Subject: Lunch box for our commuter range

Hello all,

We sell insulated lunch bags to office workers and students, and buyers keep asking for a box that belongs in them. We would like you to design a reusable lunch box for one cold meal with a side dish. We expect to sell 200,000 a year.

The bag's pocket is 235 x 190 x 70 mm inside, and the shut box must slip into it. It should hold at least 1.2 litres of food and weigh no more than 280 g empty. The side dish takes between a fifth and two fifths of the room, depending on the meal, and some people will want the whole box for one dish. The two foods must stay apart when the box is carried level.

People want to see what is inside without opening it. The lid should stay with the box at the table and open past 110 degrees. Opening and closing should take no more than 20 N from a finger. Wet food must not leak, whichever way up the box lies.

The box needs its own means of eating rice, pasta and salad. This must travel with it, stay clear of the food, and come away with a pull of 5 to 20 N.

The box is washed in a kitchen sink at up to 70 °C, and must come apart for that without tools. It also goes in the freezer at -18 °C. It should survive a 1 m fall when full. Everything must meet EU food contact rules (1935/2004, and 10/2011 for plastics).

Our target is a factory cost of €2.50, without tooling.

Regards,
Product buying

# The design

**What the bag and the meal ask for**

The pocket allows 235 x 190 x 70 mm, including hinge, latch and cutlery. A lid edge of 210 x 153 mm leaves room for fittings on the long sides, and a shut height of 62 mm leaves room to grip the box.

Inside, the mean plan area is about 277 cm². From the floor to the lowest part of the lid is 49.5 mm, so the box holds about 1.35 litres once the floor's large radius is taken off. I take the food as 15 N and the full box as 18 N. The hard cases are a full box lifted by one corner of its lid, wet food lying against the seal, and the 1 m fall.

**Closing a clear lid with one finger**

A soft press-on lid needs no latch, but soft polyethylene is milky. The lid therefore has to be rigid, and something must clamp it.

A hinge with flaps on the other three sides would clamp it all round. With fittings 9 mm proud at each end the box would be 228 mm long, which still fits. It costs two more flaps per box and two more movements each time, so the €2.50 target decides for a hinge on one long side and one wide flap on the other. The price is that nothing holds the short sides down, which the leak check below does not accept.

**Pivots without pins**

Metal pins would add parts and make the lid harder to take off. Instead the lid carries four moulded bars, 4 mm in diameter, two on each long side. Two snap into hooks on the tub; the flap's knuckles snap on the other two. Both sides of the lid are alike, so it fits either way round.

The tub's hooks have 4.2 mm bores and open downward. Lips at their ends narrow the mouth to 3.7 mm. A shut lid pulls its bars up into the closed crown, so these small lips are enough.

If one bar carries the whole box, its stress is at most 18 N x 36 mm / 4 / 6.28 mm³ = 26 MPa, three fifths of the 43 MPa or so at which the lid's copolyester yields. That is for a still lift; a jerk of 1.7 times the weight would reach yield, so a jerked lift has to be tested.

**A latch that pulls itself home**

The flap is 2.2 mm thick, about 96 mm wide and 33 mm high. A hook 88 mm long runs along its inside and passes under a sloping ledge on the tub. The hook's ramp draws the lid down, then a 0.25 mm bead snaps past the ledge's round edge. That edge is centred 0.75 mm outside the pivot axis, so the lid's pull turns the flap inward.

A thumb on the shut flap's lower edge levers the knuckles outward. The ledge acts as fulcrum 11 mm below the bars and the thumb pushes 29 mm below them, so 20 N becomes 20 x 18 / 11 = 33 N at the knuckles. Their mouths are therefore 3.4 mm wide over 4 mm at each end, tighter than the hinge's.

**Sealing sides that lift**

The tub's rim stands up into a groove in the lid as a 1.5 mm tongue. It presses 0.5 mm into the 2 mm back of a silicone ring. That would do if the lid were stiff, but I estimate that the unclamped short sides would lift about 0.7 mm even in SAN, more than the squeeze. Copolyester is less than half as stiff, at about 1.6 against 3.6 GPa, so they can lift 0.7 x 3.6 / 1.6 = 1.6 mm.

So the ring also has a thin fin, which reaches about 1.3 mm past the tongue's inner face and folds up against it. When the lid lifts, the fin slides along that face instead of leaving it. Beyond about 1 mm, though, its tip reaches the tongue's rounded edge and seals less surely. A channel 8 mm deep round the lid's panel stiffens the lid and backs the ring.

Each millimetre that the lid sinks once the ring touches squeezes 28 cm³ of air into the other 1,500, of which 150 lie up under the panel. In an empty box that is 2%, or about 2 kPa, as much as the seal can hold at best. Over 1.2 litres of food only 300 cm³ of air is left, and 28 / 300 = 9% is far more than it can hold. The panel therefore has a 6 mm vent with a silicone plug, which is pressed in after latching. A fingernail lifts the plug's thin edge. Once out it is loose, and can be lost, so it needs a strap to the lid, which isn't drawn yet.

**Two foods, or one**

A fixed wall would give one split and no whole box. A loose divider gives both. It stands between ribs on the long walls, 27 or 53 mm from the middle, so the small side has about 36% or 23% of the length. It ends 3.6 mm below the lid's channel, which keeps foods apart when level but does not seal them. If it were 3 mm lower, only about 1.15 litres would fit below its top.

**Cutlery in the shadow of the hinge**

A fork and a spoon would need two pieces and two places to hold them. One spork does for rice, pasta and salad. Inside the box it would lie in the food, so it goes on the outside of the hinge wall. The lid's brackets already stand 9 mm proud there, and the spork, 11 mm deep and about 140 mm long, stays within their line.

Its handle has a slot that snaps over a split lug. The lug's two prongs are 1.1 mm thick at the root, and a bead under the lower one catches the handle. Sharing about 0.35 mm of travel, each prong strains by about 1.5 x 1.1 x 0.175 / 4.9² = 1.2%, which PP bears repeatedly.

**Materials and tools for 200,000 a year**

This volume pays for hardened moulds for every piece.

- **Tub:** injection moulded in impact-grade PP, with 1.8 mm walls leaning 1.5 degrees. One slide forms the lug and the outer halves of the hinge hooks. The sprue is under the floor; a drilled spot removes it, and a 0.8 mm foot ring keeps the box level.
- **Divider and spork:** impact-grade PP in plain two-plate tools, without undercuts.
- **Lid:** clear copolyester in a polished tool, of a grade that keeps its shape at 70 °C. SAN is cheaper and stiffer, but the 1 m fall decides against it. The brackets are hollow to keep the wall even, and are open above and below the bars so that the tool's halves can meet round them.
- **Flap:** impact-grade PP, for its snaps. The tool opens along the leaning hook, and side pins form the bores.
- **Ring:** silicone of 40 Shore A, compression moulded, with its parting line on top of the fin, away from the sealing face.
- **Vent plug:** the same silicone, compression moulded.

No finished parts are bought in: there are no screws, pins or metal springs.

**Putting it together**

1. Remove the tub's sprue and drop in the divider.
2. Press the ring into the lid.
3. Lay the lid back, snap two bars up into the tub's hooks, and close it.
4. Push the flap on along its hook, so that the knuckles snap on as the bead passes the ledge.
5. Open and latch it once, press in the vent's plug, test it with water, dry it, and clip on the spork.

**Check against the brief**

- **Bag pocket:** met, at 210 x 171 x 62 mm over the brackets, and still met at 228 mm long with flaps on the short sides.
- **Capacity:** met for one dish, at about 1.35 litres under the shut lid. Met for two, at about 1.23 litres below the divider's top, whose last 3 mm add 0.3 x 277 = 83 cm³ to 1.15 litres.
- **Side dish:** met from a fifth of the room to about 36%, with places that give 22% and 36%, or no divider at all. Missed for a side dish of two fifths: the ribs 27 mm from the middle must move to about 19 mm.
- **Foods kept apart when level:** met for solid food below the divider's top. Missed for thin dressing, which can seep through the 0.35 mm gaps at the walls. The divider needs a silicone edge that presses on walls and floor. The edge's fixing and its fit between the ribs have to be worked out, and it needs a trial with thin dressing, since only friction holds the divider down.
- **Mass:** met as drawn, against 280 g, but open with the flaps and the divider's edge that are still needed. The drawn volumes come to about 250 g, of which the copolyester lid is 90.7 cm³ x 1.18 = 107 g, 9 g more than in SAN. Two more flaps with their fittings add about 20 g, and the divider's edge some 5 g by estimate. That makes 275 g and leaves only 5 g, which moulding scatter can use up.
- **Seeing the food:** met by the clear lid.
- **Opening angle:** met. The lid swings 199 degrees, against 110, and lies back on the table, still in its hooks. A hard push down on it there snaps it out.
- **Finger force:** to be tested. I estimate 9 N to shut and 11 N to open. A greasy, loosely fitting flap could open at only about 6 N. These figures are for a SAN lid on a plain PP tub; the softer plastics lower them all, and the test must show by how much. The vent's plug is squeezed by 5%, or about 0.15 MPa over 41 mm², which is 6 N, so it should pull out at about that or less.
- **Leaks:** missed when the box stands on its end, and perhaps on its long side or its lid. The seal should hold about 2 kPa under a lid as stiff as SAN, and less under this one. A box full of wet food standing on its end reaches 2 kPa from depth alone, and on its long side 1.4 kPa. On its lid it reaches only 0.5 kPa, but the short sides can lift 1.6 mm, further than the fin surely follows. The vent keeps closing from adding to this, but hot food must cool before the plug goes in. Air that warms from -18 to 20 °C behind the plug gains up to 38 / 255 = 15%, or 15 kPa, so a way to let it out has to be worked out. The short sides need flaps too, whose brackets, bars and ledges have to be worked out for the 81 mm of straight wall there; the seal must then be tested on end.
- **Cutlery clear of the food:** met, on the outside of the tub.
- **Spork's pull:** to be tested. In plain PP I estimate 9 to 14 N, but 4 to 22 N at the extremes of moulding scatter, which is outside the range. Bead and slot are therefore moulded with a third less scatter, which narrows this to about 6 to 19 N. Impact-grade PP is perhaps a fifth softer, which would bring the low end to 4.8 N, so the bead is drawn small and then cut deeper in the tool until the pull measures about 12 N. I expect that to take about 0.46 mm of travel and to strain each prong by about 1.6%.
- **Washing:** the lid, ring, vent plug, divider and spork come off without tools; the flap can stay on the lid. The snap forces are to be tested, and the flap's must stay above the 33 N that a thumb can cause.
- **Temperature:** to be tested from -18 to 70 °C.
- **1 m fall:** to be tested, and the main risk. SAN may crack, above all when cold, and plain PP is also brittle then. Splinters can cut, so the lid is of copolyester, and tub, divider, flap and spork are of impact-grade PP. The test must also show that the vent's plug stays in.
- **Food contact:** to be tested on the chosen grades.
- **Cost:** not costed. One flap and moulded pivots serve it; the copolyester lid and the vent's plug add to it. Flaps on the short sides and the divider's edge will add to it and to the mass, so both must be worked out.

The model that follows has neither the flaps on the short sides nor the divider's silicone edge, the plug's strap, the way out for warming air or the moved ribs. All of them hold up its release.

design.py (build123d, millimetres) builds the pieces and their assembly, and ends with product, the parts list, where each made piece names the folder of its shop programs. Its other words: bodies: what moves as one, the first standing still; joins: how the copies of a body hold; joints: a tree, each at 0 in the pose drawn; after: joints that move first; holds_by: the pair that keeps a setting, or hand, or load; stops: copies that meet at the end of a range; order: each copy with the way it comes from, and how far; show: about six seconds of the product at work; comes_out: pulls right out; bends: pressed aside as the other moves; limbs: a latch, tab or flap that bends as part of its piece; carries: the load of its use; yearly: how many are made in a year; spec: the ratings, loads, sizes and flows of such a product; turn: leaves its place by turning.

FILE: design.py
from math import cos, radians, sin, sqrt, tan

from build123d import *


# The lid's edge in plan. Sections of the rim are given as (inset from this edge, height).
LENGTH, WIDTH, CORNER, HEIGHT = 210, 153, 36, 62
FLAT_INSET = 25  # floor and panel are flat from here inward
DRAFT, SHUT_OFF, EDGE_R = 1.5, 3, 0.8
GATE_D = 4  # the foot of a sprue

# Tub
WALL = 1.8
WALL_INSET, FLARE_INSET, FLARE_Z, SHOULDER_Z, BILGE_R = 2.6, 0.7, 49.5, 55.5, 13
TONGUE_INSET, TONGUE_T, LAND_Z = 2.2, 1.5, 53.5  # the rim stands up into the lid's groove; its inner face is the sealing land
FOOT_H, FOOT_W, FOOT_INSET = 0.8, 1.2, 17.5  # foot ring
WELL_D, WELL_H, SPOT_H = 10, 0.7, 1.2  # the gate's well, and the spot that takes off the sprue, so that the tub stands on its ring
FLOOR_Z = FOOT_H + WALL

# Lid
LID_WALL, SKIRT, SKIRT_Z = 2.2, 1.7, 56
CHANNEL_INSET, CHANNEL_W, PANEL_Z, PIP_D, PIP_H = 8.3, 3.5, 61, 6.5, 0.5
CHANNEL_Z, CHANNEL_WALL, CHANNEL_DRAFT = 54, 1.9, 2  # the channel's depth stiffens the lid, and its outer wall backs the gasket
GROOVE_W, GROOVE_Z = 4.8, 60  # gasket groove
BRACKET_SPAN, BRACKET_OUT, NOSE_R, BRACKET_WALL = 133, 9, 8.5, 2
BAY_X, BAY_L, CHEEK, CHEEK_R = 30.5, 36, 2.5, 4.4
VENT_X, VENT_D = 35, 6  # lets out the air that closing would trap
PLUG_GRIP, PLUG_SEAT_D, PLUG_D, PLUG_LIFT, PLUG_H = 0.15, 10, 16, 0.4, 0.9  # the plug's head stays below the lid's rim

# Gasket, drawn free: a solid back, pressed into the groove and squeezed by the rim, and a band whose fin wipes the sealing land
BACK_T, BACK_GRIP, SQUEEZE, GASKET_H, BAND_T = 2, 0.2, 0.5, 5.8, 1.6
FIN_GRIP, FIN_ROOT, FIN_TIP = 1.2, 0.7, 0.5
LIP_Z = GROOVE_Z - BACK_T + SQUEEZE

# Pivots, alike for hinge and latch. Their sections are given as (outward, up) from the bar's axis.
PIVOT_OUT, PIVOT_Z, KNUCKLE_R, KNUCKLE_L = 4.5, 57.5, 4, 35
PIVOT_Y = WIDTH / 2 + PIVOT_OUT
BAR_D, BAR_ROOT_R, BORE_D, MOUTH, SNAP_L = 4, 0.5, 4.2, 3.7, 3  # a mouth is this narrow only at its ends, where the bar is strong
PAD_Z, PAD_OUT, PAD_RIB = 49, 1.5, 1.4

# Latch, behind the box: one hook on the flap snaps under the edge of a sloping ledge
FLAP_T, FLAP_DROP, FLAP_CORNER, NOTCH_DROP = 2.2, 29, 8, 6
FLAP_OUT = KNUCKLE_R - FLAP_T
CLIP_MOUTH, CLIP_L = 3.4, 4  # its knuckles grip harder than the hinge hooks, since a thumb on its edge levers them outward
LEDGE_L, LEDGE_T, LEDGE_SLOPE, CATCH_DROP = 92, 2, 45, 12
EDGE_OUT, EDGE_UP = FLAP_OUT - LEDGE_T / 2 - 0.05, LEDGE_T / 2 - CATCH_DROP
HOOK_L, HOOK_T, HOOK_IN, HOOK_LEAN, HOOK_BEAD, BEAD_IN = 88, 1.5, 3, 12, 0.25, 0.6  # the hook leans up, and the mould opens along it

# Spork and its lug
LUG_Z, LUG_L, LUG_H, LUG_OUT = 32, 17, 5, 6.2
PRONG_T, SLIT_R = 1.1, 0.8  # both prongs are thin enough to spring
BEAD, BEAD_ANGLE, SEAT_L, SEAT_H, SEAT_OUT, SPORK_PLAY = 0.65, 35, 21, 8, 0.4, 0.2  # the bead and the seat behind the handle
HANDLE_L, HANDLE_W, HANDLE_T, NECK_X, NECK_R = 70, 12.6, 3.8, 20, 20
BOWL_X, BOWL_W, BOWL_FLANK_R, BOWL_T, BOWL_RISE = 54, 33.5, 45, 2, 4
DOME_X, DOME_H, DOME_R, DOME_LONG_R = 52, 11, 24.5, 46
HOLLOW_R = 21  # across the bowl the hollow is rounder than the back, and leaves a blunt rim for the lips
TINE_PITCH, NOTCH_X, NOTCH_ROOT, NOTCH_MOUTH = 6.6, 55, 2.2, 3.8

# Divider
DIVIDER_X, DIVIDER_Z, DIVIDER_T, WING_W, WING_T, DIVIDER_PLAY = -27, 48.5, 1.6, 9, 1.3, 0.35
RIB_PITCH, RIB_H, RIB_T = 11, 2, 1  # each wing stands between two ribs of the long wall
SPARE_X = -53  # a second pair of ribs on each wall gives it another place

RIM = Plane(origin=(0, -WIDTH / 2, 0), x_dir=(0, 1, 0), z_dir=(1, 0, 0))
FLAP_SIDE = Plane(origin=(0, 0, 0), x_dir=(0, 0, -1), z_dir=(1, 0, 0))
BAYS = [(-BAY_X, 0), (BAY_X, 0)]


def lean(height, angle=DRAFT):
    return height * tan(radians(angle))


def wall_inset(z):
    """The inset of the tub's outer face at a height."""
    return WALL_INSET + lean(SHOULDER_Z - z)


LUG_Y = WIDTH / 2 - wall_inset(LUG_Z)


def outline(*corners):
    """A face through corners (x, y) or (x, y, radius)."""
    with BuildSketch() as sketch:
        with BuildLine():
            FilletPolyline([c[:2] for c in corners], radius=[c[2] if len(c) > 2 else 0 for c in corners], close=True)
        make_face()
    face = sketch.face()
    return face if face.normal_at().Z > 0 else -face


def trapezoid(width, start, end, angle=DRAFT):
    """A face that has this width at y = start and narrows by the angle toward y = end."""
    a, b = width / 2, width / 2 - lean(abs(end - start), angle)
    return outline((a, start), (b, end), (-b, end), (-a, start))


def plan(inset=0):
    with BuildSketch() as sketch:
        RectangleRounded(LENGTH - 2 * inset, WIDTH - 2 * inset, CORNER - inset)
    return sketch.face()


def drafted(section, ends):
    """A section drawn along x, and cut to length by the drafted ends of a face in x and z."""
    with BuildPart() as bar:
        extrude(section, LENGTH / 2, both=True)
        extrude(Plane.XZ * ends, WIDTH, both=True, mode=Mode.INTERSECT)
    return bar.part


def hinge_hook():
    """One hook of the tub, about its bar, with y outward: it stands on a cored pad, curls over the bar and is open below."""
    bore, rim, foot = BORE_D / 2, SHOULDER_Z - PIVOT_Z, PAD_Z - PIVOT_Z
    base = KNUCKLE_R / cos(radians(DRAFT)) - lean(rim)
    back = -PIVOT_OUT - WALL_INSET - WALL / 2
    with BuildSketch(Plane.YZ) as arch:
        with BuildLine():
            crown = CenterArc((0, 0), KNUCKLE_R, DRAFT, 180 - 2 * DRAFT)
            Polyline(crown @ 1, (-base, rim), (base, rim), crown @ 0)
        make_face()
    with BuildPart() as hook:
        add(drafted(arch.sketch, trapezoid(KNUCKLE_L, rim, KNUCKLE_R + 1, SHUT_OFF)))
        fillet(hook.edges().filter_by(lambda e: e.center().Z > rim + 0.1 and abs(e.center().X) > 1), EDGE_R)
        add(drafted(Plane.YZ * outline((back, rim), (back, foot), (PAD_OUT - PIVOT_OUT, foot, 0.6), (-bore, rim)), trapezoid(KNUCKLE_L, rim, foot)))
        # Bore, and its mouth, with a snap and a lead-in at each end of the outer jaw
        with BuildSketch(Plane.YZ):
            Circle(bore)
            add(outline((MOUTH - bore, 0), (-bore, 0), (-bore, rim), (bore, rim), (MOUTH - bore, -1.5)))
        extrude(amount=KNUCKLE_L, both=True, mode=Mode.SUBTRACT)
        extrude(Plane.YZ * outline((bore, 0), (-bore, 0), (-bore, rim), (bore + 0.2, rim)), KNUCKLE_L / 2 - SNAP_L, both=True, mode=Mode.SUBTRACT)
        # Two pockets from below
        pitch = (KNUCKLE_L - PAD_RIB) / 2
        with BuildSketch(Plane.XY.offset(foot)):
            with Locations((0, -PIVOT_OUT)), GridLocations(pitch, 0, 2, 1):
                Rectangle(pitch - PAD_RIB, 6, align=(Align.CENTER, Align.MAX))
        extrude(amount=rim - foot - WALL, taper=DRAFT, mode=Mode.SUBTRACT)
    return hook.part


def on_ledge(section):
    """A section about the latch's bar, drawn along the tub's ledge."""
    return Pos(0, PIVOT_Y, PIVOT_Z) * drafted(Plane.YZ * section, trapezoid(LEDGE_L, 0, -CATCH_DROP - 5, SHUT_OFF))


def ledge_face(out, side):
    """A point on the ledge's upper (1) or lower (-1) face."""
    return out, EDGE_UP + side * LEDGE_T / 2 / cos(radians(LEDGE_SLOPE)) + lean(EDGE_OUT - out, LEDGE_SLOPE)


def catch_ledge():
    """It slopes down from the shoulder. Its round edge lies a little past centre, so that the lid's pull keeps the flap shut."""
    wall = -PIVOT_OUT - TONGUE_INSET
    fork = ledge_face(wall + 0.4, -1)
    with BuildSketch() as section:
        add(outline(ledge_face(wall - 0.6, 1), ledge_face(EDGE_OUT + LEDGE_T / 2 * sin(radians(LEDGE_SLOPE)), 1),
                    ledge_face(EDGE_OUT - LEDGE_T / 2 * sin(radians(LEDGE_SLOPE)), -1), (*fork, EDGE_R), (wall - 0.8, fork[1] - 3)))
        with Locations((EDGE_OUT, EDGE_UP)):
            Circle(LEDGE_T / 2)
    return on_ledge(section.face())


def over_ledge():
    """The room that the ledge takes from the flare: a flap that is left hanging slides off there."""
    wall, rim = -PIVOT_OUT - TONGUE_INSET, SHOULDER_Z - PIVOT_Z
    return on_ledge(outline((wall, rim), ledge_face(wall, 1), ledge_face(KNUCKLE_R, 1), (KNUCKLE_R + 1, rim)))


def spork_lug():
    """The split lug, standing on the wall's face along z, with a bead under its lower prong."""
    neck, side = SEAT_OUT + HANDLE_T - SPORK_PLAY / 2, LUG_H / 2 - 0.05
    crest, slit = neck + BEAD / tan(radians(BEAD_ANGLE)), LUG_H / 2 - PRONG_T
    with BuildPart() as lug:
        with BuildSketch():
            SlotOverall(LUG_L, LUG_H)
        extrude(amount=LUG_OUT, taper=0.6)
        fillet(lug.edges().group_by(Axis.Z)[-1], 0.5)
        with BuildSketch(Plane.XY.offset(-SEAT_OUT)):
            SlotOverall(SEAT_L, SEAT_H)
        extrude(amount=2 * SEAT_OUT, taper=10)
        fillet(lug.edges(Select.NEW), 0.3)
        with BuildSketch(Plane.YZ):
            add(outline((0, neck), (-side, neck), (-side - BEAD, crest), (-side - BEAD, crest + 0.15), (0.15 - side, LUG_OUT - 0.1), (0, LUG_OUT - 0.1)))
        extrude(amount=(LUG_L - LUG_H) / 2 - 0.3, both=True)
        with BuildSketch(Plane.YZ):
            add(outline((slit, 0.1, SLIT_R), (slit + 0.07, LUG_OUT), (-slit - 0.07, LUG_OUT), (-slit, 0.1, SLIT_R)))
        extrude(amount=LUG_L, both=True, mode=Mode.SUBTRACT)
    return lug.part


def divider_rib():
    """One rib on the far wall's inner face. It rises out of the bilge to the top of the divider."""
    def at(z, proud):
        return WIDTH / 2 - wall_inset(z) - WALL - proud, z

    foot = FLOOR_Z + 3.5
    section = outline(at(DIVIDER_Z, -WALL / 2), (*at(DIVIDER_Z, RIB_H), RIB_H - 0.2), at(foot, RIB_H), at(BILGE_R, -WALL / 2))
    return drafted(Plane.YZ * section, trapezoid(RIB_T, DIVIDER_Z, foot, -0.5))


def make_body():
    land = TONGUE_INSET + TONGUE_T
    with BuildPart() as body:
        # Wall, with its flare, shoulder and tongue
        with BuildSketch(RIM):
            add(outline((FLAT_INSET, FOOT_H), (wall_inset(FOOT_H), FOOT_H, BILGE_R), (wall_inset(FLARE_Z), FLARE_Z, 12),
                        (FLARE_INSET + 0.05, SHOULDER_Z - 0.8, 1), (FLARE_INSET, SHOULDER_Z), (TONGUE_INSET, SHOULDER_Z),
                        (TONGUE_INSET + 0.05, LIP_Z, 0.6), (land, LIP_Z, EDGE_R), (land + lean(LIP_Z - LAND_Z), LAND_Z, 12),
                        (wall_inset(FLARE_Z - 1) + WALL, FLARE_Z - 1, 12), (wall_inset(FLOOR_Z) + WALL, FLOOR_Z, BILGE_R - WALL), (FLAT_INSET, FLOOR_Z)))
            with Locations((FOOT_INSET + FOOT_W / 2, 0)):
                add(trapezoid(FOOT_W, FOOT_H, 0, 10))
        sweep(path=plan().outer_wire())
        # Floor, with the gate's well and spot at its middle
        extrude(Pos(Z=FOOT_H) * plan(FLAT_INSET), WALL)
        with Locations((0, 0, FLOOR_Z + WELL_H / 2)):
            Cone(WELL_D / 2, GATE_D / 2, WELL_H)
        with Locations((0, 0, FOOT_H + SPOT_H / 2)):
            Cone(GATE_D / 2, 0, SPOT_H, mode=Mode.SUBTRACT)
        with Locations((DIVIDER_X, 0), (SPARE_X, 0)), PolarLocations(0, 2), GridLocations(RIB_PITCH, 0, 2, 1):
            add(divider_rib())
        with Locations((0, -PIVOT_Y, PIVOT_Z)), Locations(*BAYS):
            add(hinge_hook(), rotation=(0, 0, 180))
        add(over_ledge(), mode=Mode.SUBTRACT)
        add(catch_ledge())
        with Locations((0, -LUG_Y, LUG_Z)):
            add(spork_lug(), rotation=(90, 0, 0))
    return body.part


def brackets(skin, cheek, root):
    """The lid's six brackets from y = root outward; with a skin and cheeks, the hollows in them."""
    top = HEIGHT - skin
    with BuildPart() as rail:
        with BuildSketch(Plane.XY.offset(SKIRT_Z)):
            RectangleRounded(BRACKET_SPAN - 2 * skin, WIDTH + 2 * (BRACKET_OUT - skin), NOSE_R - skin)
        extrude(amount=top - SKIRT_Z, taper=1)
        fillet(rail.edges().group_by(Axis.Z)[-1], BRACKET_OUT - PIVOT_OUT - skin)
        spread = 2 * lean(top - SKIRT_Z, 1)
        with BuildSketch(Plane.XZ), Locations(*BAYS):
            add(trapezoid(BAY_L + 2 * cheek + spread, top, SKIRT_Z, 1))
        extrude(amount=WIDTH, both=True, mode=Mode.SUBTRACT)
        with BuildSketch(Plane.YZ):
            add(trapezoid(2 * root + spread, top, SKIRT_Z, 1))
        extrude(amount=LENGTH, both=True, mode=Mode.SUBTRACT)
    return rail.part


def pivot_bar():
    """One bar of the lid, with its round roots and the round cheeks that hang below the brackets at its ends."""
    r, half, collar = BAR_D / 2, BAY_L / 2 + 0.1, BAR_D / 2 + BAR_ROOT_R + 0.1
    with BuildPart() as bar:
        with GridLocations(BAY_L + CHEEK, 0, 2, 1):
            Cylinder(CHEEK_R, CHEEK, rotation=(0, 90, 0))
        split(bisect_by=Plane.XY.offset(SKIRT_Z - PIVOT_Z), keep=Keep.BOTTOM)
        with BuildSketch():
            add(outline((half + 1, 0), (half + 1, collar), (half, collar), (half, r, BAR_ROOT_R), (-half, r, BAR_ROOT_R), (-half, collar), (-half - 1, collar), (-half - 1, 0)))
        revolve(axis=Axis.X)
    return bar.part


def plug_inset(z):
    """The inset of the groove's inner wall at a height."""
    return SKIRT + GROOVE_W + lean(GROOVE_Z - z, CHANNEL_DRAFT)


def make_lid():
    bank, under, keel, slope = CHANNEL_INSET + CHANNEL_W, PANEL_Z - LID_WALL, CHANNEL_Z - CHANNEL_WALL, lean(HEIGHT - CHANNEL_Z, CHANNEL_DRAFT)
    with BuildPart() as lid:
        # Skirt, rim and the channel round the panel; between skirt and channel, the gasket's groove
        with BuildSketch(RIM):
            add(outline((0, SKIRT_Z), (lean(HEIGHT - SKIRT_Z), HEIGHT, 1.2), (CHANNEL_INSET, HEIGHT, EDGE_R), (CHANNEL_INSET + slope, CHANNEL_Z, 1.2),
                        (bank - slope, CHANNEL_Z, 1.2), (bank, PANEL_Z - 0.6, 0.4), (bank + 2, PANEL_Z, 6), (FLAT_INSET, PANEL_Z),
                        (FLAT_INSET, under), (bank + CHANNEL_WALL, under, EDGE_R), (bank + CHANNEL_WALL - slope, keel, 3),
                        (plug_inset(keel), keel, 1.8), (plug_inset(GROOVE_Z), GROOVE_Z, 0.4), (SKIRT, GROOVE_Z, 0.4), (SKIRT - 0.1, SKIRT_Z, 0.5)))
        sweep(path=plan().outer_wire())
        # Panel, with the gate's pip at its middle
        extrude(Pos(Z=under) * plan(FLAT_INSET), LID_WALL)
        with BuildSketch(Plane.XZ):
            add(outline((0, PANEL_Z), (PIP_D / 2, PANEL_Z), (GATE_D / 2, PANEL_Z + PIP_H), (GATE_D / 2 - 0.01, HEIGHT), (0, HEIGHT)))
        revolve(axis=Axis.Z)
        # Vent, a little wider at the top
        with Locations((VENT_X, 0, PANEL_Z - LID_WALL / 2)):
            Cone(VENT_D / 2 - lean(LID_WALL), VENT_D / 2, LID_WALL, mode=Mode.SUBTRACT)
        add(brackets(0, 0, WIDTH / 2 - SKIRT + 0.2))
        add(brackets(BRACKET_WALL, CHEEK, WIDTH / 2), mode=Mode.SUBTRACT)
        with Locations((0, -PIVOT_Y, PIVOT_Z), (0, PIVOT_Y, PIVOT_Z)), Locations(*BAYS):
            add(pivot_bar())
    return lid.part


def make_gasket():
    """Its back is a little wider than the groove. The fin folds up against the land, and keeps on it until the lid's short sides lift by about 1 mm."""
    outer, inner, foot, back = SKIRT - BACK_GRIP, SKIRT + GROOVE_W + BACK_GRIP, plug_inset(GROOVE_Z - GASKET_H), GASKET_H - BACK_T
    band, tip = foot - BAND_T, TONGUE_INSET + TONGUE_T - FIN_GRIP
    with BuildPart() as gasket:
        with BuildSketch(RIM):
            add(outline((foot, 0, 0.5), (inner, GASKET_H, 0.6), (outer, GASKET_H, 0.6), (outer, back, 0.3), (band, back, 0.5), (band, FIN_ROOT, 0.4),
                        (tip, FIN_ROOT), (tip, FIN_ROOT - FIN_TIP, 0.25), (band, 0, 2)))
        sweep(path=plan().outer_wire())
    return gasket.part


def make_vent_plug():
    """Its head sits on z = 0, with an edge that stands clear of the panel for a fingernail. Its stem is a little wider than the vent."""
    stem = VENT_D / 2 + PLUG_GRIP
    with BuildPart() as plug:
        with BuildSketch(Plane.XZ):
            add(outline((0, -LID_WALL), (stem - lean(LID_WALL), -LID_WALL, 0.4), (stem, 0), (PLUG_SEAT_D / 2, 0),
                        (PLUG_D / 2, PLUG_LIFT), (PLUG_D / 2, PLUG_H), (0, PLUG_H)))
        revolve(axis=Axis.Z)
    return plug.part


def flap_face():
    """The flap's outline, with its notch for the centre bracket, drafted from the outer face inward, along the hook."""
    back, top = lean(FLAP_DROP, HOOK_LEAN), 2 * KNUCKLE_R
    half, low, cut = KNUCKLE_L / 2 + lean(back, SHUT_OFF), -FLAP_DROP * cos(radians(HOOK_LEAN)), -NOTCH_DROP
    side, notch = BAY_X + half, BAY_X - half
    with BuildPart() as face:
        with BuildSketch(Plane(Location((0, 0, -KNUCKLE_R), (-HOOK_LEAN, 0, 0))).offset(-back)):
            add(outline((-side, top), (-side, low, FLAP_CORNER), (side, low, FLAP_CORNER), (side, top),
                        (notch, top), (notch, cut, 1.2), (-notch, cut, 1.2), (-notch, top)))
        extrude(amount=back + top + 1, taper=SHUT_OFF)
    return face.part


def flap_hook():
    """Its ramp draws the lid down. Past the bead it slopes away, so that the ledge's edge pulls the flap home."""
    def top(out):
        return EDGE_UP - LEDGE_T / 2 / cos(radians(HOOK_LEAN - 1)) + lean(EDGE_OUT - out, HOOK_LEAN - 1)

    root, foot = top(FLAP_OUT), 0.5 - BEAD_IN
    under = root - HOOK_T
    section = outline((FLAP_OUT + 1, root + 0.6), (FLAP_OUT, root + 0.6), (FLAP_OUT, root, 0.4), (foot, top(foot)),
                      (-BEAD_IN, top(-BEAD_IN) + HOOK_BEAD + 0.05, 0.4), (-HOOK_IN, -CATCH_DROP, 0.3),
                      (-HOOK_IN, under + lean(HOOK_IN + FLAP_OUT, HOOK_LEAN + 1), 0.3), (FLAP_OUT, under, 0.4), (FLAP_OUT, under - 0.6), (FLAP_OUT + 1, under - 0.6))
    return drafted(FLAP_SIDE * section, trapezoid(HOOK_L, -FLAP_OUT - 1, HOOK_IN + 1))

def make_latch_flap():
    """About its bar, with y up and z toward the tub. Its two knuckles are open toward the lid."""
    def mouth(width):
        jaw, throat = width / 2, sqrt(BORE_D ** 2 - width ** 2) / 2 + 0.15
        return outline((0, jaw), (-throat, jaw), (-4, jaw + 1), (-4, -jaw - 1), (-throat, -jaw), (0, -jaw))

    bore, chin, leaning = BORE_D / 2, HOOK_LEAN + DRAFT, Rot(X=-HOOK_LEAN) * FLAP_SIDE.location
    with BuildPart() as flap:
        with BuildSketch(FLAP_SIDE) as section:
            with BuildLine():
                crown = CenterArc((0, 0), KNUCKLE_R, 0, 270 - chin)
                Polyline(crown @ 1, (FLAP_OUT, -KNUCKLE_R / cos(radians(chin)) - lean(FLAP_OUT, chin)), (FLAP_OUT, -FLAP_DROP - 1),
                         (KNUCKLE_R, -FLAP_DROP - 1), crown @ 0)
            make_face()
            fillet(section.vertices().sort_by_distance((FLAP_OUT, -KNUCKLE_R))[0], 0.5)
        extrude(amount=LENGTH / 2, both=True)
        add(flap_face(), mode=Mode.INTERSECT)
        fillet(flap.faces().sort_by(Axis.Z)[0].edges().filter_by(lambda e: e.center().Y < -1), EDGE_R)
        # Bore, and its mouth, with a snap and a lead-in at each end of a knuckle
        with BuildSketch(leaning):
            Circle(bore)
            add(mouth(CLIP_MOUTH))
        extrude(amount=LENGTH / 2, both=True, mode=Mode.SUBTRACT)
        for x, _ in BAYS:
            extrude(Pos(x) * leaning * mouth(BAR_D), KNUCKLE_L / 2 - CLIP_L, both=True, mode=Mode.SUBTRACT)
        add(flap_hook())
    return flap.part


def dome(skin, r):
    """The solid under the back of the spork's bowl, or under a face whose crown lies a skin below it; r is its radius across the bowl."""
    long_r = DOME_LONG_R - skin
    with BuildPart() as spindle:
        with BuildSketch(Plane.XZ):
            with Locations((0, long_r - r)):
                Circle(long_r)
            Rectangle(2 * sqrt(r * (2 * long_r - r)) - 4, 2 * r, align=(Align.CENTER, Align.MAX), mode=Mode.INTERSECT)
        revolve(axis=Axis.X)
    return Pos(DOME_X, 0, DOME_H - skin - r) * spindle.part


def spork_hollow():
    """All that is taken from the spork's wall side: the bowl's hollow, the rise of its rim, and the slot."""
    with BuildPart() as hollow:
        add(dome(BOWL_T, HOLLOW_R))
        with BuildSketch(Plane.XZ):
            add(outline((NECK_X, 0), (NECK_X + 60, 0), (NECK_X + 60, lean(60, BOWL_RISE))))
        extrude(amount=BOWL_W, both=True)
        with BuildSketch():
            SlotOverall(LUG_L + 3 * SPORK_PLAY, LUG_H + 2 * SPORK_PLAY)
        extrude(amount=HANDLE_T, taper=DRAFT)
    return hollow.part

def make_spork():
    """Its wall side lies on z = 0, and its slot at the origin."""
    r = BOWL_W / 2
    with BuildPart() as back:
        Box(3 * HANDLE_L, 2 * BOWL_W, HANDLE_T, align=(Align.CENTER, Align.CENTER, Align.MIN))
        add(dome(0, DOME_R))
        fillet(back.edges(Select.LAST).filter_by(lambda e: abs(e.center().Z - HANDLE_T) < 0.01 and e.geom_type != GeomType.LINE), 5)
    with BuildPart() as spork:
        with BuildSketch() as shape:
            # Egg-shaped bowl and round-ended handle
            for side, mode in ((1, Mode.ADD), (-1, Mode.INTERSECT)):
                with Locations((BOWL_X, side * (BOWL_FLANK_R - r))):
                    Circle(BOWL_FLANK_R, mode=mode)
            split(bisect_by=Plane.YZ.offset(BOWL_X), keep=Keep.BOTTOM)
            with Locations((BOWL_X, 0)):
                Circle(r)
            with Locations((-HANDLE_L / 4, 0)):
                SlotOverall(1.5 * HANDLE_L, HANDLE_W)
            fillet(shape.vertices().filter_by(lambda v: 0 < v.X < BOWL_X - r), NECK_R)
            # Three notches, and blunt tines between them
            for y in (-TINE_PITCH, 0, TINE_PITCH):
                root, end = NOTCH_X + abs(y) / 4, BOWL_X + r + 1
                add(outline((root, y - NOTCH_ROOT / 2, 0.9), (end, y - NOTCH_MOUTH / 2), (end, y + NOTCH_MOUTH / 2), (root, y + NOTCH_ROOT / 2, 0.9)),
                    mode=Mode.SUBTRACT)
            fillet(shape.vertices().filter_by(lambda v: v.X > BOWL_X + r / 2), 1.1)
        extrude(amount=DOME_H + 1, taper=1)
        add(back.part, mode=Mode.INTERSECT)
        fillet(spork.edges().filter_by(lambda e: abs(e.center().Z - HANDLE_T) < 0.01 and e.center().X < 0), 0.6)
        add(spork_hollow(), mode=Mode.SUBTRACT)
    return spork.part


def make_divider():
    """Flat in x and y, with y its height over the table. Its winged edge follows the tub's inside, and stands between the tub's ribs."""
    def edge(z, skin):
        return WIDTH / 2 - wall_inset(z) - WALL - DIVIDER_PLAY - skin, z

    def section(skin, top):
        side = [(*edge(FLOOR_Z + skin, skin), BILGE_R - WALL - skin), edge(top, skin)]
        return outline(*side, *[(-x, *rest) for x, *rest in reversed(side)])

    tip, thinning, crest = Pos(Z=WING_W / 2), lean(WING_W / 2, 1), DIVIDER_Z - DIVIDER_T / 2 - 0.05
    with BuildPart() as divider:
        # Winged edge
        loft([section(0, DIVIDER_Z), tip * section(thinning, DIVIDER_Z - thinning)])
        loft([section(WING_T, DIVIDER_Z + 1), tip * section(WING_T - thinning, DIVIDER_Z + 1)], mode=Mode.SUBTRACT)
        # Plate, with a round top edge
        extrude(section(WING_T / 2, crest), DIVIDER_T / 2)
        with Locations((0, crest)):
            Cylinder(DIVIDER_T / 2, 2 * edge(DIVIDER_Z, WING_T / 2)[0], rotation=(0, 90, 0))
        mirror(about=Plane.XY)
    return divider.part


if __name__ == "__main__":
    assembly = Compound(children=[
        Location() * make_body(),  # Body-1
        Location((DIVIDER_X, 0, 0), (90, 90, 0)) * make_divider(),  # Divider-1
        Location() * make_lid(),  # Lid-1
        Location((0, 0, GROOVE_Z - GASKET_H)) * make_gasket(),  # Gasket-1
        Location((VENT_X, 0, PANEL_Z)) * make_vent_plug(),  # Vent plug-1
        Location((0, PIVOT_Y, PIVOT_Z), (90, 0, 0)) * make_latch_flap(),  # Latch flap-1
        Location((0, -LUG_Y - SEAT_OUT - SPORK_PLAY / 2, LUG_Z - SPORK_PLAY / 2), (90, 0, 0)) * make_spork(),  # Spork-1
    ])

OLIVE, DARK_GREEN = "#7f7724 plastic", "#4c552c plastic"
HINGE, LATCH = ({"at": [0, y, PIVOT_Z], "axis": [1, 0, 0]} for y in (-PIVOT_Y, PIVOT_Y))
LID_SWING, FLAP_SWING = 199, 189  # the lid has no stop and lies back on the table; the open flap meets the lid's edge
LID_PRESS, PRONG_BEND = -0.19, 5  # the latch's bead passes as the lid sinks into its gasket; ledge and wall give too

product = {
    "name": "Lunch box with divider and spork",
    "yearly": 200000,
    "pieces": {
        "Body": {"folder": "body", "material": "PP", "finish": OLIVE},
        "Divider": {"folder": "divider", "material": "PP", "finish": OLIVE},
        "Lid": {"folder": "lid", "material": "copolyester", "finish": "clear"},
        "Gasket": {"folder": "gasket", "material": "silicone", "finish": "#a4a9b0 rubber"},
        "Vent plug": {"folder": "vent_plug", "material": "silicone", "finish": "#a4a9b0 rubber"},
        "Latch flap": {"folder": "latch_flap", "material": "PP", "finish": DARK_GREEN},  # every PP piece is an impact copolymer, for the fall and the snaps
        "Spork": {"folder": "spork", "material": "PP", "finish": DARK_GREEN},
    },
    "bodies": {"tub": ["Body-1"], "divider": ["Divider-1"], "lid": ["Lid-1", "Gasket-1", "Vent plug-1"], "flap": ["Latch flap-1"], "spork": ["Spork-1"]},
    # The gasket is picked out, and the lid is snapped off, for washing; the vent's plug is pulled out before the lid is shut
    "joins": [["Gasket-1", "Lid-1", "press"], ["Vent plug-1", "Lid-1", "press"], ["Lid-1", "Body-1", "snap"], ["Latch flap-1", "Lid-1", "snap"], ["Spork-1", "Body-1", "snap"]],
    "joints": [
        {"name": "lid", "type": "hinge", "on": "tub", "moves": "lid", **HINGE, "range": [LID_PRESS, LID_SWING], "after": {"latch": 60}, "holds_by": "hand"},
        # The flap swings freely only when open: shut, it is kept by its bead behind the ledge's edge
        {"name": "latch", "type": "hinge", "on": "lid", "moves": "flap", **LATCH, "range": [0, FLAP_SWING], "after": {"lid": LID_PRESS}, "holds_by": "hand"},
        # The divider is lifted out, to be washed or set in its other place
        {"name": "divider", "type": "slide", "on": "tub", "moves": "divider", "at": [DIVIDER_X, 0, FLOOR_Z], "axis": [0, 0, 1], "range": [0, HEIGHT],
         "after": {"latch": 60, "lid": 102}, "comes_out": True, "holds_by": "hand"},
        {"name": "spork", "type": "slide", "on": "tub", "moves": "spork", "at": [0, -LUG_Y, LUG_Z], "axis": [0, -1, 0], "range": [0, 40],
         "after": {"prong": PRONG_BEND}, "comes_out": True, "holds_by": ["Spork-1", "Body-1"]},
    ],
    "stops": [{"joint": "lid", "at": LID_PRESS, "between": ["Lid-1", "Body-1"]},
              {"joint": "latch", "at": 0, "between": ["Latch flap-1", "Body-1"]},
              {"joint": "latch", "at": FLAP_SWING, "between": ["Latch flap-1", "Lid-1"]},
              {"joint": "divider", "at": 0, "between": ["Divider-1", "Body-1"]}],
    # No hand bends it: the slot cams the prong as the spork moves, and the upper prong takes half of the travel
    "limbs": [{"name": "prong", "of": "Body-1", "at": [0, -LUG_Y - SEAT_OUT, LUG_Z + (PRONG_T - LUG_H) / 2], "axis": [-1, 0, 0], "range": [0, PRONG_BEND],
               "box": [[-LUG_L / 2 - 1, -LUG_Y - LUG_OUT - 1, LUG_Z - LUG_H / 2 - 1], [LUG_L / 2 + 1, -LUG_Y - SEAT_OUT - 0.1, LUG_Z]]}],
    "bends": [["Gasket-1", "Body-1"]],
    "carries": [{"on": ["Body-1"], "newtons": 15}],
    "order": [
        {"put": ["Body-1"]},
        {"put": ["Divider-1"], "from": [0, 0, 1], "travel": 60},
        {"group": "lid", "steps": [{"put": ["Lid-1"]}, {"put": ["Gasket-1"], "from": [0, 0, -1], "travel": 10}]},
        {"put": ["@lid"], "turn": {**HINGE, "angle": 180}, "path": [[0, 0, -4.5], [0, -20, 0]]},
        # The flap is pushed on along its hook, and the lid sinks into its gasket as the bead passes
        {"put": ["Latch flap-1"], "path": [[0, 0, -HOOK_BEAD - 0.05], [0, 15, -lean(15, HOOK_LEAN)]]},
        {"put": ["Vent plug-1"], "from": [0, 0, 1], "travel": 10},
        {"put": ["Spork-1"], "from": [0, -1, 0], "travel": 15},
    ],
    "show": [
        {"move": {"prong": PRONG_BEND}, "seconds": 0.1},
        {"move": {"spork": 40}, "seconds": 0.8},
        {"move": {"lid": LID_PRESS, "prong": 0}, "seconds": 0.1},
        {"move": {"latch": 60}, "seconds": 0.6},
        {"move": {"lid": 102}, "seconds": 1.2},
        {"move": {"divider": 50}, "seconds": 0.7},
        {"move": {"divider": 0}, "seconds": 0.6},
        {"move": {"lid": LID_PRESS}, "seconds": 1},
        {"move": {"latch": 0}, "seconds": 0.5},
        {"move": {"lid": 0, "prong": PRONG_BEND}, "seconds": 0.1},
        {"move": {"spork": 0}, "seconds": 0.6},
        {"move": {"prong": 0}, "seconds": 0.1},
    ],
    "spec": {"size": [210, 175, 60], "grams": 250, "use": "handheld, portable, washed in a kitchen sink", "drop_mm": 1000, "celsius": [-20, 80]},
}
